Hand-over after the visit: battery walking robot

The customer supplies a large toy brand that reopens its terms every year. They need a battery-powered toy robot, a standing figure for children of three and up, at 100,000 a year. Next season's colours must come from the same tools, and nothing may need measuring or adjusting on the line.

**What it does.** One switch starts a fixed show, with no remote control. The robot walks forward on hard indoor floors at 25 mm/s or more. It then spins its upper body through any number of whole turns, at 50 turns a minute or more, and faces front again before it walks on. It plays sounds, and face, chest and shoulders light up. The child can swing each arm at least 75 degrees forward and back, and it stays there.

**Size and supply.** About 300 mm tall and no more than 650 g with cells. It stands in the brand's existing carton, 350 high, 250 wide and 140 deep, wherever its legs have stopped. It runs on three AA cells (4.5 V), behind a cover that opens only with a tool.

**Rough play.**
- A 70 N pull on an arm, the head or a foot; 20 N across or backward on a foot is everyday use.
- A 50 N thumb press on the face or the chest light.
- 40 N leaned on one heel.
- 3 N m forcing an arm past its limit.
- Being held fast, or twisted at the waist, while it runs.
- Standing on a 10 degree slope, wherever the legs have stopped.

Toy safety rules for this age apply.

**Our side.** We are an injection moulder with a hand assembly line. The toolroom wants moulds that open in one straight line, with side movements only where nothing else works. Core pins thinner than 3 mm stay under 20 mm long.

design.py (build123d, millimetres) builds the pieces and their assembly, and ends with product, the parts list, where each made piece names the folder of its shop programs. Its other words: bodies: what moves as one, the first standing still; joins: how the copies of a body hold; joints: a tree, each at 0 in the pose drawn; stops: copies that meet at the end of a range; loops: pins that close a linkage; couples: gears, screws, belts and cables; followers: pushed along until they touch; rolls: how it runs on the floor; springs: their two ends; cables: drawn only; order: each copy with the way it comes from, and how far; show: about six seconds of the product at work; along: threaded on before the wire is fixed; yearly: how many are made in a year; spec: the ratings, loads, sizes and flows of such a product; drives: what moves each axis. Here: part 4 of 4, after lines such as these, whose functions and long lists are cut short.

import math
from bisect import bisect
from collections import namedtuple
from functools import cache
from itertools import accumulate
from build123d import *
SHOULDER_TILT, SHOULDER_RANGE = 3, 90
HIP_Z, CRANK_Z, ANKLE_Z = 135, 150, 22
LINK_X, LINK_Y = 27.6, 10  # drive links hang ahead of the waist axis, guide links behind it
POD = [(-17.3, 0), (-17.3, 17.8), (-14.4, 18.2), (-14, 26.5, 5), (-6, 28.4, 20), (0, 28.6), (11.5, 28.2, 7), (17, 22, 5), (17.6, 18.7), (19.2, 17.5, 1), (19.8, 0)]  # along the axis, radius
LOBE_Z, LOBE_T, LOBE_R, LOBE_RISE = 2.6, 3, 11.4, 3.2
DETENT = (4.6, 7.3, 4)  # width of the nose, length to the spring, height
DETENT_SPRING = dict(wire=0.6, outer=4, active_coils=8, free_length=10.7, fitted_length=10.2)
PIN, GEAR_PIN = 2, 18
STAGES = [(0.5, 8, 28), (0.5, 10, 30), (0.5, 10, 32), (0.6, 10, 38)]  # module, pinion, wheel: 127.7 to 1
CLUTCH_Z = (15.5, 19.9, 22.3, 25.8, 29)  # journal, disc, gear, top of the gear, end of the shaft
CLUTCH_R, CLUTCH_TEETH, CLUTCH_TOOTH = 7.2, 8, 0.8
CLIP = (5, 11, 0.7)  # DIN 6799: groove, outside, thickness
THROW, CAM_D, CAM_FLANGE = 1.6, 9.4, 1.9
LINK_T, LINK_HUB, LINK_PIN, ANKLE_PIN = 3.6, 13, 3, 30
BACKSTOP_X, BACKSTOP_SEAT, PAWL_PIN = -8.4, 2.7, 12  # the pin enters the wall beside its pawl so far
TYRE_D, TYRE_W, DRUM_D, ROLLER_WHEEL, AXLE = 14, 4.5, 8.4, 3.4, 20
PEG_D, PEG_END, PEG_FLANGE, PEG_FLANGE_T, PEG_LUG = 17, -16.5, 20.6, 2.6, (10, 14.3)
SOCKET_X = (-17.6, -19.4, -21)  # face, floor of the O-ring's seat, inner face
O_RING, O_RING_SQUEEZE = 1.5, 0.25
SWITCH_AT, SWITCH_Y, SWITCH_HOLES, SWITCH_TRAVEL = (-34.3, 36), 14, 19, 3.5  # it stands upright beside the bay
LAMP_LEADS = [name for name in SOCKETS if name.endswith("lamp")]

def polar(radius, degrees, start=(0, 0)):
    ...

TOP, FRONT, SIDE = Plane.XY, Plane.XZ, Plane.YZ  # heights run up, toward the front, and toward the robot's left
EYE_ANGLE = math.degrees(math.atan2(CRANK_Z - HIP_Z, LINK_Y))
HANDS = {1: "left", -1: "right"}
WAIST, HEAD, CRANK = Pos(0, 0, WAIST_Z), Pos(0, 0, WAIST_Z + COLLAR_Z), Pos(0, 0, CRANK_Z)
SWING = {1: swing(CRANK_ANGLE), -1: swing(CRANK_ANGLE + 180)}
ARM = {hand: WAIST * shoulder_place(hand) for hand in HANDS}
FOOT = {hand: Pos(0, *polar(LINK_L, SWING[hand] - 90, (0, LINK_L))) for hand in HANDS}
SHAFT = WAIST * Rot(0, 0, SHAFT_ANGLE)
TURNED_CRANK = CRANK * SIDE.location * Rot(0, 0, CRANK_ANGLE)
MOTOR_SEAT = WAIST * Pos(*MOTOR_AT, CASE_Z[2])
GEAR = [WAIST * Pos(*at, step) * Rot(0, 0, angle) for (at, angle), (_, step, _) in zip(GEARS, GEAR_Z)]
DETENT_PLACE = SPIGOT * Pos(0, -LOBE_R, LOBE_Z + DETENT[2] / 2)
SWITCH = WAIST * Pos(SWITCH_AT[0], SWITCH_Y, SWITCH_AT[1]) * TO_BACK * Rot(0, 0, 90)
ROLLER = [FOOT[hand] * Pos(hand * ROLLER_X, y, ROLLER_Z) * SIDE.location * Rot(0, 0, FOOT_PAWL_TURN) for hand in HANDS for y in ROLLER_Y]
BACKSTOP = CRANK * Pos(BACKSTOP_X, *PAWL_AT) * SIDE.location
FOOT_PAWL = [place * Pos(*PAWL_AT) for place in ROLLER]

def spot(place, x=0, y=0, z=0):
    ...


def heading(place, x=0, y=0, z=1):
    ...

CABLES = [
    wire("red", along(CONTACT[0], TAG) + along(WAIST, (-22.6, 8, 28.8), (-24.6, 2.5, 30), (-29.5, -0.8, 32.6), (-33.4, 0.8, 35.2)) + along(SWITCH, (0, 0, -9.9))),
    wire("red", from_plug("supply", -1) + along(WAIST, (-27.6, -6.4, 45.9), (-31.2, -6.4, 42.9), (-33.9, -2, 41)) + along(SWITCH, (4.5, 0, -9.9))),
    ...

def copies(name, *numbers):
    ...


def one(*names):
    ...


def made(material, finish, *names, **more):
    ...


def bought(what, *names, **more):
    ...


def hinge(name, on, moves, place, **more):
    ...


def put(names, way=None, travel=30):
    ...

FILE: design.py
UP, DOWN, AHEAD, BEHIND, LEFT, RIGHT = [0, 0, 1], [0, 0, -1], [0, -1, 0], [0, 1, 0], [1, 0, 0], [-1, 0, 0]
POM, WHITE, BLACK, NATURAL = "acetal (POM)", "#f6f6f6 plastic", "black plastic", "#ebe7dc plastic"
MOTOR_NAME, SWITCH_NAME = "small brushed DC motor 130, 6 V, 12500 rpm", "slide switch SPDT with mounting ears, 19 mm holes, 1 A"
SPEAKER_NAME, SPEAKER_PARTS = "small loudspeaker 28 x 5, 8 ohm, 0.5 W", one("Speaker basket", "Speaker cone", "Speaker gasket", "Speaker terminals")
ROLLERS = [f"{name} {end}" for name in HANDS.values() for end in ("toe", "heel")]
HEADERS = copies("Socket", *range(1, len(LAMP_LEADS) + 1)) + one("Supply socket", "Motor socket", "Speaker socket")
PLUGS = copies("Plug", *range(1, len(LAMP_LEADS) + 1)) + one("Supply plug", "Motor plug", "Speaker plug")


def limbs(hand):
    """Bodies, joints and order of assembly of one side's leg, boot and arm."""
    name, k = HANDS[hand], 1 if hand > 0 else 2
    shell, pair, out, inward = name.capitalize() + " {} {}-1", (2 * k - 1, 2 * k), [hand, 0, 0], [-hand, 0, 0]
    arm_out, arm_in = heading(ARM[hand], hand, 0, 0), heading(ARM[hand], -hand, 0, 0)
    leg_screws = copies("Leg screw", *range(3 * k - 2, 3 * k + 1))
    pins = copies("Ankle pin", *pair) + copies("Axle", *pair) + copies("Pawl pin", *pair)
    arm_screws, peg_screws = copies("Pod screw", *pair) + copies("Arm screw", *pair), copies("Peg screw", *pair)
    bodies = {
        f"{name} leg": [f"Drive link-{k}", shell.format("leg", "inner"), shell.format("leg", "outer"), *leg_screws],
        f"{name} guide": [f"Guide link-{k}"],
        f"{name} boot": [shell.format("boot", "inner"), shell.format("boot", "outer"), *copies("Boot screw", *pair), *pins],
        f"{name} arm": [shell.format("arm", "inner"), shell.format("arm", "outer"), *arm_screws, *peg_screws, *(f"{n}-{k}" for n in ("Pod lens", "Pod lamp", "Shoulder peg", "O-ring"))]}
    ankle = FOOT[hand] * Pos(hand * LINK_X, -LINK_Y, ANKLE_Z) * SIDE.location
    joints = [
        hinge(f"{name} hip", "pelvis", f"{name} leg", Pos(hand * LINK_X, -LINK_Y, HIP_Z) * SIDE.location),
        hinge(f"{name} guide", "pelvis", f"{name} guide", Pos(hand * LINK_X, LINK_Y, HIP_Z) * SIDE.location),
        hinge(f"{name} ankle", f"{name} leg", f"{name} boot", ankle),
        hinge(f"{name} shoulder", "chest", f"{name} arm", ARM[hand] * Pos(hand * SOCKET_X[1], 0, 0) * SIDE.location,
              range=[-SHOULDER_RANGE, SHOULDER_RANGE], holds_by=[f"O-ring-{k}", "Chest back-1"])]
    loops = [
        {"between": [f"{name} guide", f"{name} boot"], "at": spot(ankle, 2 * LINK_Y), "axis": LEFT},
        {"between": [f"{name} leg", "crank"], "type": "slot", "at": spot(TURNED_CRANK, hand * THROW, 0, hand * LINK_X), "axis": LEFT, "along": [0, *polar(1, EYE_ANGLE + SWING[hand])]}]
    stops = [{"joint": f"{name} shoulder", "at": way * SHOULDER_RANGE, "between": [f"Shoulder peg-{k}", half]} for way, half in ((1, "Chest front-1"), (-1, "Chest back-1"))]
    order = []
    for n in pair:
        foot = ROLLERS[n - 1]
        bodies |= {f"{foot} roller": [f"Roller-{n}", *copies("Tyre", 2 * n - 1, 2 * n), *([f"Toe spring-{k}"] if n % 2 else [])], f"{foot} pawl": [f"Pawl-{n}"]}
        joints += [hinge(f"{foot} roller", f"{name} boot", f"{foot} roller", ROLLER[n - 1]), hinge(f"{foot} pawl", f"{name} boot", f"{foot} pawl", FOOT_PAWL[n - 1], range=[-12, 1])]
        order.append({"group": f"{foot} roller", "steps": [put([f"Roller-{n}"]), put([f"Tyre-{2 * n - 1}"], LEFT, 10), put([f"Tyre-{2 * n}"], RIGHT, 10)]})
    order += [
        {"group": f"{name} leg", "steps": [
            put([shell.format("boot", "inner")]), put(pins, out, 50), put(copies("Pawl", *pair), out, 50),
            # the toe spring lies on the left of its roller, so in the right boot it goes on the axle first
            *[*(put([f"@{ROLLERS[n - 1]} roller"], out, 50) for n in pair), put([f"Toe spring-{k}"], out, 50)][::hand],
            put([f"Drive link-{k}", f"Guide link-{k}"], out, 50),
            put([shell.format("boot", "outer")], out, 40), put(copies("Boot screw", *pair), inward, 40),
            put([shell.format("leg", "inner")], inward, 40), put([shell.format("leg", "outer")], out, 45), put(leg_screws, inward, 40)]},
        {"group": f"{name} lens", "steps": [put([f"Pod lens-{k}"]), put([f"Pod lamp-{k}"], arm_in, 20)]},
        {"group": f"{name} peg", "steps": [put([f"Shoulder peg-{k}"]), put([f"O-ring-{k}"], arm_out, 10)]},
        {"group": f"{name} arm", "steps": [
            put([shell.format("arm", "inner")]), put([f"@{name} peg"], arm_in, 15), put(peg_screws, arm_out, 40), put([f"@{name} lens"], arm_out, 30),
            put([shell.format("arm", "outer")], arm_out, 40), put(arm_screws, arm_in, 40)]}]
    return dict(bodies=bodies, joints=joints, loops=loops, stops=stops, order=order)


left, right = limbs(1), limbs(-1)
product = {
    "name": "Walking and spinning toy robot",
    "yearly": 100000,
    "pieces": {
        **made("ABS", WHITE, "Helmet front", "Helmet back", "Chest front", "Chest back", "Battery door", "Pelvis front", "Pelvis back", "Speaker clamp",
               *(f"{hand} {limb} {half}" for hand in ("Left", "Right") for limb in ("arm", "leg", "boot") for half in ("outer", "inner"))),
        **made("ABS", "#08b1dc plastic", "Chest panel"),
        **made("PC", "#07426f clear", "Visor"),
        **made("PC", "#1fb0d8 clear", "Dome"),
        **made("PC", "#12b872 clear", "Pod lens"),
        **made("ABS", "chrome", "Reflector"),
        **made("ABS", BLACK, "Gearbox base", "Gearbox lid", "Motor strap", "Hip frame left", "Hip frame right"),
        **made(POM, NATURAL, "Motor pinion", "Second gear", "Clutch gear", "Waist spigot", "Mitre gear", "Backstop wheel", "Drive link", "Guide link", "Roller", "Shoulder peg"),
        **made("PA6", NATURAL, "First gear", "Third gear", "Clutch hub", "Eccentric", "Pawl", "Detent", "Thrust washer"),
        **made("TPE", "grey plastic", "Tyre"),
        **made("free-cutting steel 11SMnPb30", "zinc steel", "Central shaft", "Crank shaft"),
        **made("spring steel", "zinc steel", "Hip pin"),
        **made("stainless steel 304", "stainless steel", "Clutch spring", "Detent spring", "Drag spring", "Toe spring"),
        **made("spring steel", "nickel", "Cell spring"),
        **made("steel DC01", "nickel", "End contact", "Bridge contact", set=True),
        **made("FR4", "green", "Board"),
        **bought("TAPPING 2.6x8", *(f"{n} screw" for n in ("Pelvis", "Frame", "Leg", "Boot", "Chest", "Helmet", "Pod", "Arm"))),
        **bought("TAPPING 2.2x6.5", *(f"{n} screw" for n in ("Gearbox", "Strap", "Panel", "Board", "Clamp", "Visor"))),
        **bought("TAPPING 2.2x8", "Peg screw"),
        **bought("TAPPING 2.2x5", "Switch screw"),
        **bought("ISO7045 M2.5x6", "Door screw"),
        **bought("INSERT M2.5x4", "Door insert"),
        **bought(f"DIN6799 {CLIP[0]}", "Clutch clip", flexible=True),
        **bought(f"ISO2338 {PIN}x{GEAR_PIN}", "Gear pin"),
        **bought(f"ISO2338 {PIN}x{AXLE}", "Axle"),
        **bought(f"ISO2338 {PIN}x{PAWL_PIN}", "Pawl pin", "Backstop pin"),
        **bought(f"ISO2338 {LINK_PIN}x{ANKLE_PIN}", "Ankle pin"),
        **bought(f"ORING {PEG_D}x{O_RING}", "O-ring"),
        **bought("nylon retaining washer for M2.5, 2.1 x 5 x 0.5", "Screw retainer", material="PA6", finish=NATURAL, grams=0.01, flexible=True),
        **bought("ceramic disc capacitor 100 nF, 50 V", "Motor capacitor", material="ceramic", finish="#c8782a plastic", grams=0.1),
        **bought("CELL AA", "Cell", grams=23),  # alkaline
        **bought("LED 5", "Eye lamp", "Chest lamp", finish="blue clear"),
        **bought("LED 5", "Pod lamp", finish="green clear"),
        **bought(MOTOR_NAME, "Motor", material="steel", finish="zinc steel", grams=16.6),
        **bought(MOTOR_NAME, "Motor shaft", material="steel", finish="steel", grams=0.27),
        **bought(SPEAKER_NAME, "Speaker basket", material="zinc steel", finish="zinc steel", grams=5.2),
        **bought(SPEAKER_NAME, "Speaker cone", material="paper or polyester film", finish="black", grams=0.16, flexible=True),
        **bought(SPEAKER_NAME, "Speaker gasket", material="grey board", finish="grey", grams=0.08),
        **bought(SPEAKER_NAME, "Speaker terminals", material="epoxy board with solder pads", finish="green", grams=0.03),
        **bought(SWITCH_NAME, "Switch", material="zinc steel", finish="zinc steel", grams=1.6),
        **bought(SWITCH_NAME, "Switch lever", material="pom", finish=BLACK, grams=0.15),
        **bought("JST PH board socket B2B-PH-K, 2 poles, 2 A", "Socket", material="PA6", finish=NATURAL, grams=0.15),
        **bought("JST PH keyed plug PHR-2, 2 poles, 2 A", "Plug", material="PA6", finish=NATURAL, grams=0.1),
        **bought("JST XH board socket B2B-XH-A, 2 poles, 3 A", "Supply socket", material="PA6", finish=NATURAL, grams=0.25),
        **bought("JST XH keyed plug XHP-2, 2 poles, 3 A", "Supply plug", material="PA6", finish=NATURAL, grams=0.2),
        **bought("JST ZH board socket B2B-ZR-3.4, 2 poles, 1 A", "Motor socket", material="PA6", finish=NATURAL, grams=0.07),
        **bought("JST ZH keyed plug ZHR-2, 2 poles, 1 A", "Motor plug", material="PA6", finish=NATURAL, grams=0.05),
        **bought("Molex PicoBlade board socket 53047-0210, 2 poles, 1 A", "Speaker socket", material="PA6", finish=NATURAL, grams=0.05),
        **bought("Molex PicoBlade keyed plug 51021-0200, 2 poles, 1 A", "Speaker plug", material="PA6", finish=NATURAL, grams=0.04),
    },
    "bodies": {
        "pelvis": one("Pelvis front", "Pelvis back"),
        "crank": one("Crank shaft", "Mitre gear", "Backstop wheel", "Drag spring") + copies("Eccentric", 1, 2),
        "backstop pawl": ["Pawl-5"],
        "central shaft": one("Central shaft", "Clutch hub", "Clutch spring", "Clutch clip") + ["Mitre gear-2"],
        "chest": [*one("Chest front", "Chest back", "Chest panel", "Dome", "Reflector", "Chest lamp", "Battery door", "Door screw", "Door insert", "Switch", "Board", "Gearbox base", "Gearbox lid", "Motor",
                       "Motor strap", "Motor capacitor", "Screw retainer", "Detent spring", "Helmet front", "Helmet back", "Visor", "Speaker clamp", "Eye lamp"), *SPEAKER_PARTS,
                  *(c for n in ("End contact", "Bridge contact", "Switch screw", "Board screw", "Strap screw", "Helmet screw", "Clamp screw", "Visor screw") for c in copies(n, 1, 2)),
                  *(c for n in ("Cell", "Cell spring", "Panel screw", "Gear pin") for c in copies(n, 1, 2, 3)),
                  *copies("Chest screw", 1, 2, 3, 4), *copies("Gearbox screw", 1, 2, 3, 4), *HEADERS, *PLUGS],
        "rotor": one("Motor shaft", "Motor pinion"),
        **{name.lower(): one(name) for name in ("First gear", "Second gear", "Third gear", "Clutch gear", "Detent", "Switch lever")},
        **left["bodies"], **right["bodies"],
    },
    "joins": [
        *([hub, "Crank shaft-1", "press"] for hub in one("Mitre gear") + copies("Eccentric", 1, 2)),
        *([hub, "Central shaft-1", "press"] for hub in ("Clutch hub-1", "Mitre gear-2")),
        ["Motor pinion-1", "Motor shaft-1", "press"],
        ["Door insert-1", "Chest back-1", "press"],  # it is melted into its catalogue hole of d + 1, and drawn without its knurls
        *([f"Tyre-{k}", f"Roller-{(k + 1) // 2}", "press"] for k in range(1, 9)),
        ["Eye lamp-1", "Speaker clamp-1", "glue"], ["Chest lamp-1", "Reflector-1", "glue"],
        *([f"Pod lamp-{k}", f"Pod lens-{k}", "glue"] for k in (1, 2)),
        ["Motor capacitor-1", "Motor-1", "solder"], ["Screw retainer-1", "Door screw-1", "press"],
        *([contact, "Chest back-1", "stake"] for contact in copies("End contact", 1, 2) + copies("Bridge contact", 1, 2)),
        *([f"Cell spring-{k}", contact, "solder"] for k, contact in enumerate(copies("Bridge contact", 1, 2) + ["End contact-2"], 1)),
        *([header, "Board-1", "solder"] for header in HEADERS),
        *([plug, header, "press"] for plug, header in zip(PLUGS, HEADERS)),
    ],
    "joints": [
        hinge("crank", "pelvis", "crank", TURNED_CRANK),
        hinge("waist", "pelvis", "chest", WAIST),
        hinge("central shaft", "pelvis", "central shaft", WAIST),
        hinge("clutch gear", "chest", "clutch gear", SHAFT * Pos(0, 0, CLUTCH_Z[2])),
        *(hinge(name, "chest", name, place) for name, place in zip(("first gear", "second gear", "third gear"), GEAR)),
        hinge("rotor", "chest", "rotor", MOTOR_SEAT),
        hinge("backstop pawl", "pelvis", "backstop pawl", BACKSTOP, range=[-12, 1]),
        {"name": "detent", "type": "slide", "on": "chest", "moves": "detent", "at": spot(DETENT_PLACE), "axis": BEHIND, "range": [0, LOBE_RISE]},
        {"name": "switch", "type": "slide", "on": "chest", "moves": "switch lever", "at": spot(SWITCH), "axis": heading(SWITCH, 1, 0, 0), "range": [0, SWITCH_TRAVEL]},
        *left["joints"], *right["joints"],
    ],
    "stops": left["stops"] + right["stops"],
    "loops": [*left["loops"], *right["loops"],
              {"between": ["clutch gear", "central shaft"], "type": "slot", "at": spot(SHAFT, CLUTCH_R - 1.5, 0, CLUTCH_Z[2] + CLUTCH_TOOTH / 2), "axis": UP, "along": heading(SHAFT, 1, 0, 0)}],
    "couples": [
        {"follows": "central shaft", "drive": "crank", "ratio": -1, "between": copies("Mitre gear", 2, 1)},
        {"follows": "third gear", "drive": "clutch gear", "ratio": -STAGES[3][2] / STAGES[3][1], "between": one("Third gear", "Clutch gear")},
        {"follows": "second gear", "drive": "third gear", "ratio": -STAGES[2][2] / STAGES[2][1], "between": one("Second gear", "Third gear")},
        {"follows": "first gear", "drive": "second gear", "ratio": -STAGES[1][2] / STAGES[1][1], "between": one("First gear", "Second gear")},
        {"follows": "rotor", "drive": "first gear", "ratio": -STAGES[0][2] / STAGES[0][1], "between": one("Motor pinion", "First gear")},
    ],
    "followers": [
        {"joint": "detent", "between": one("Detent", "Waist spigot"), "toward": -1},
        {"joint": "backstop pawl", "between": ["Pawl-5", "Backstop wheel-1"], "toward": 1},
        *({"joint": f"{foot} pawl", "between": [f"Pawl-{k}", f"Roller-{k}"], "toward": 1} for k, foot in enumerate(ROLLERS, 1)),
    ],
    "springs": [{"copy": "Detent spring-1", "from": ["detent", spot(DETENT_PLACE, y=-DETENT[1])], "to": ["chest", spot(DETENT_PLACE, y=-DETENT[1] - DETENT_SPRING["fitted_length"])]}],
    # The one motor, at 7000 to 8400 rpm through 127.7 to 1, drives both axes in turn; the clutch limits the peak.
    # Forward it turns the crank (0.037 N m with its drag and the toe brakes), which first brings the greased waist (0.008) round to its detent; that stops it from full speed.
    # Backward it turns the chest, while the backstop holds the crank.
    "drives": [{"joint": "crank", "with": "waist", "by": one("Motor", "Motor shaft"), "rated": 0.04, "peak": 0.12, "speed": 380}],
    "rolls": {"along": AHEAD, "wheels": [[f"{foot} roller", *copies("Tyre", 2 * k - 1, 2 * k)] for k, foot in enumerate(ROLLERS, 1)]},
    # Supply: three AA cells, 4.5 V, 0.45 A at work and 0.95 A at most; the slide switch in the red lead is the only stop, and the reverse guard Q1 and F1 (0.5 A, resettable) follow it on the board.
    # Motor, 0.75 A stalled: the bridge Q4 to Q7 (4 A, each gate on its own pin of U1), orange and brown leads. Speaker, 0.33 A in pulses: voice controller U1 through Q2, white leads through the neck.
    # Eye lamp, 12 mA: lit whenever the toy is on, blue and black leads through the neck. Chest lamp and pod lamps, 12 mA each: Q3, yellow or green and black leads,
    # those of the pods through the shoulder pegs. No wire crosses the waist, and there are no sensors.
    # All leads are 28 AWG and end in keyed plugs: XH (3 A) for the supply, ZH (1 A) for the motor, PicoBlade (1 A) for the speaker and PH (2 A) for the lamps.
    "cables": CABLES,
    "order": [
        {"group": "clutch", "steps": [put(one("Central shaft")), put(one("Clutch hub"), UP), put(one("Clutch gear"), UP), put(one("Clutch spring"), UP), put(one("Clutch clip"), heading(SHAFT, -1, 0, 0), 12)]},
        {"group": "motor", "steps": [put(one("Motor", "Motor shaft")), put(one("Motor pinion"), DOWN, 10)]},
        {"group": "crank", "steps": [put(one("Crank shaft")), put(one("Mitre gear"), LEFT)]},
        {"group": "hip", "steps": [put(one("Hip frame left")), put(["@crank"], RIGHT, 50), put(one("Backstop pin"), RIGHT)]},
        *left["order"], *right["order"],
        {"group": "clamp", "steps": [put(one("Speaker clamp")), put(one("Eye lamp"), BEHIND)]},
        {"group": "face", "steps": [put(one("Helmet front")), put(one("Visor"), AHEAD), put(copies("Visor screw", 1, 2), BEHIND)]},
        {"group": "head", "steps": [put(one("Helmet back")), put(SPEAKER_PARTS, AHEAD, 50), put(["@clamp"], AHEAD, 50), put(copies("Clamp screw", 1, 2), AHEAD, 40),
                                    put(["@face"], AHEAD, 40), put(copies("Helmet screw", 1, 2), BEHIND, 40)]},
        {"group": "board", "steps": [put(one("Board")), put(HEADERS, AHEAD, 10)]},
        *({"group": f"contact {k}", "steps": [put([contact]), put([f"Cell spring-{k}"], way, 10)]}
          for k, (contact, way) in enumerate(zip(copies("Bridge contact", 1, 2) + ["End contact-2"], (RIGHT, LEFT, RIGHT)), 1)),
        {"group": "back", "steps": [put(one("Chest back")), put(one("Door insert"), BEHIND), put(one("End contact"), BEHIND), *(put([f"@contact {k}"], BEHIND) for k in (1, 2, 3)),
                                    put(one("Switch", "Switch lever"), AHEAD, 40), put(copies("Switch screw", 1, 2), AHEAD, 40),
                                    put(["@board"], AHEAD), put(copies("Board screw", 1, 2), AHEAD), put(one("Detent spring"), AHEAD, 40), put(one("Detent"), AHEAD, 40)]},
        {"group": "reflector", "steps": [put(one("Reflector")), put(one("Chest lamp"), BEHIND)]},
        {"group": "front", "steps": [put(one("Chest front")), put(one("Chest panel"), AHEAD), put(one("Dome"), BEHIND, 50), put(["@reflector"], BEHIND, 50),
                                     put(copies("Panel screw", 1, 2, 3), BEHIND, 40)]},
        put(one("Gearbox base")), put(["@clutch"], UP, 60), put(copies("Gear pin", 1, 2, 3), UP), put(one("Third gear"), UP), put(one("Second gear"), UP), put(one("First gear"), UP),
        put(one("Gearbox lid"), UP), put(copies("Gearbox screw", 1, 2, 3, 4), UP, 40), put(["@motor"], UP, 40), put(one("Motor strap"), UP), put(copies("Strap screw", 1, 2), UP),
        put(one("Motor capacitor"), UP),
        put(one("Waist spigot"), DOWN, 40), put(one("Thrust washer"), DOWN), put(["Mitre gear-2"], DOWN),
        put(["@hip"], LEFT, 70), put(one("Drag spring"), RIGHT, 45), put(one("Backstop wheel"), RIGHT), put(["Pawl-5"], RIGHT),
        put(one("Hip frame right"), RIGHT, 50), put(copies("Frame screw", 1, 2, 3), RIGHT, 40),
        put(copies("Hip pin", 1, 2), LEFT, 80), put(["@left leg"], LEFT, 40), put(["@right leg"], RIGHT, 40), put(["Eccentric-1"], LEFT), put(["Eccentric-2"], RIGHT),
        put(one("Pelvis front"), AHEAD, 60), put(one("Pelvis back"), BEHIND, 60), put(copies("Pelvis screw", 1, 2, 3, 4), BEHIND, 50),
        # The back half lies open side up, so the detent, the gearbox, the head and the arms all rest in it; the front half carries nothing loose
        put(["@back"], BEHIND, 60), put(["@head"], AHEAD, 70), put(["@left arm"], AHEAD, 80), put(["@right arm"], AHEAD, 80), put(PLUGS, AHEAD, 40),
        put(["@front"], AHEAD, 80), put(copies("Chest screw", 1, 2, 3, 4), BEHIND, 40),
        put(copies("Cell", 1, 2, 3), BEHIND), put(one("Screw retainer"), BEHIND), {"put": one("Battery door"), "path": [[0, 0, -2], [0, 20, 0]]}, put(one("Door screw"), BEHIND),
    ],
    "show": [
        {"move": {"switch": SWITCH_TRAVEL}, "seconds": 0.3},
        {"light": True, "seconds": 0.2},
        {"move": {"crank": 1080, "waist": 0, "roll": 105}, "seconds": 3.1, "steady": True},
        {"move": {"left shoulder": -60, "right shoulder": -60}, "seconds": 0.8},
        {"move": {"waist": -720, "crank": 1080}, "seconds": 1.9, "steady": True},
        {"move": {"left shoulder": 0, "right shoulder": 0}, "seconds": 0.8},
    ],
    "spec": {"grams": 475, "size": [210, None, 300], "volts": 4.5,
             # A child's hand: across a boot, pulling an arm or the head, pressing the dome or the visor, leaning it on a heel, and forcing an arm against its stop
             "loads": [*({"on": "Left boot outer-1", "newtons": 20, "way": way} for way in (LEFT, BEHIND)),
                       {"on": "Left arm outer-1", "newtons": 70, "way": LEFT, "at": spot(ARM[1], POD[-1][0])}, {"on": "Helmet front-1", "newtons": 70, "way": UP},
                       *({"on": cover, "newtons": 50, "way": BEHIND} for cover in one("Dome", "Visor")), {"on": "Roller-2", "newtons": 40, "way": UP},
                       {"joint": "left shoulder", "newton_metres": 3}]},
}
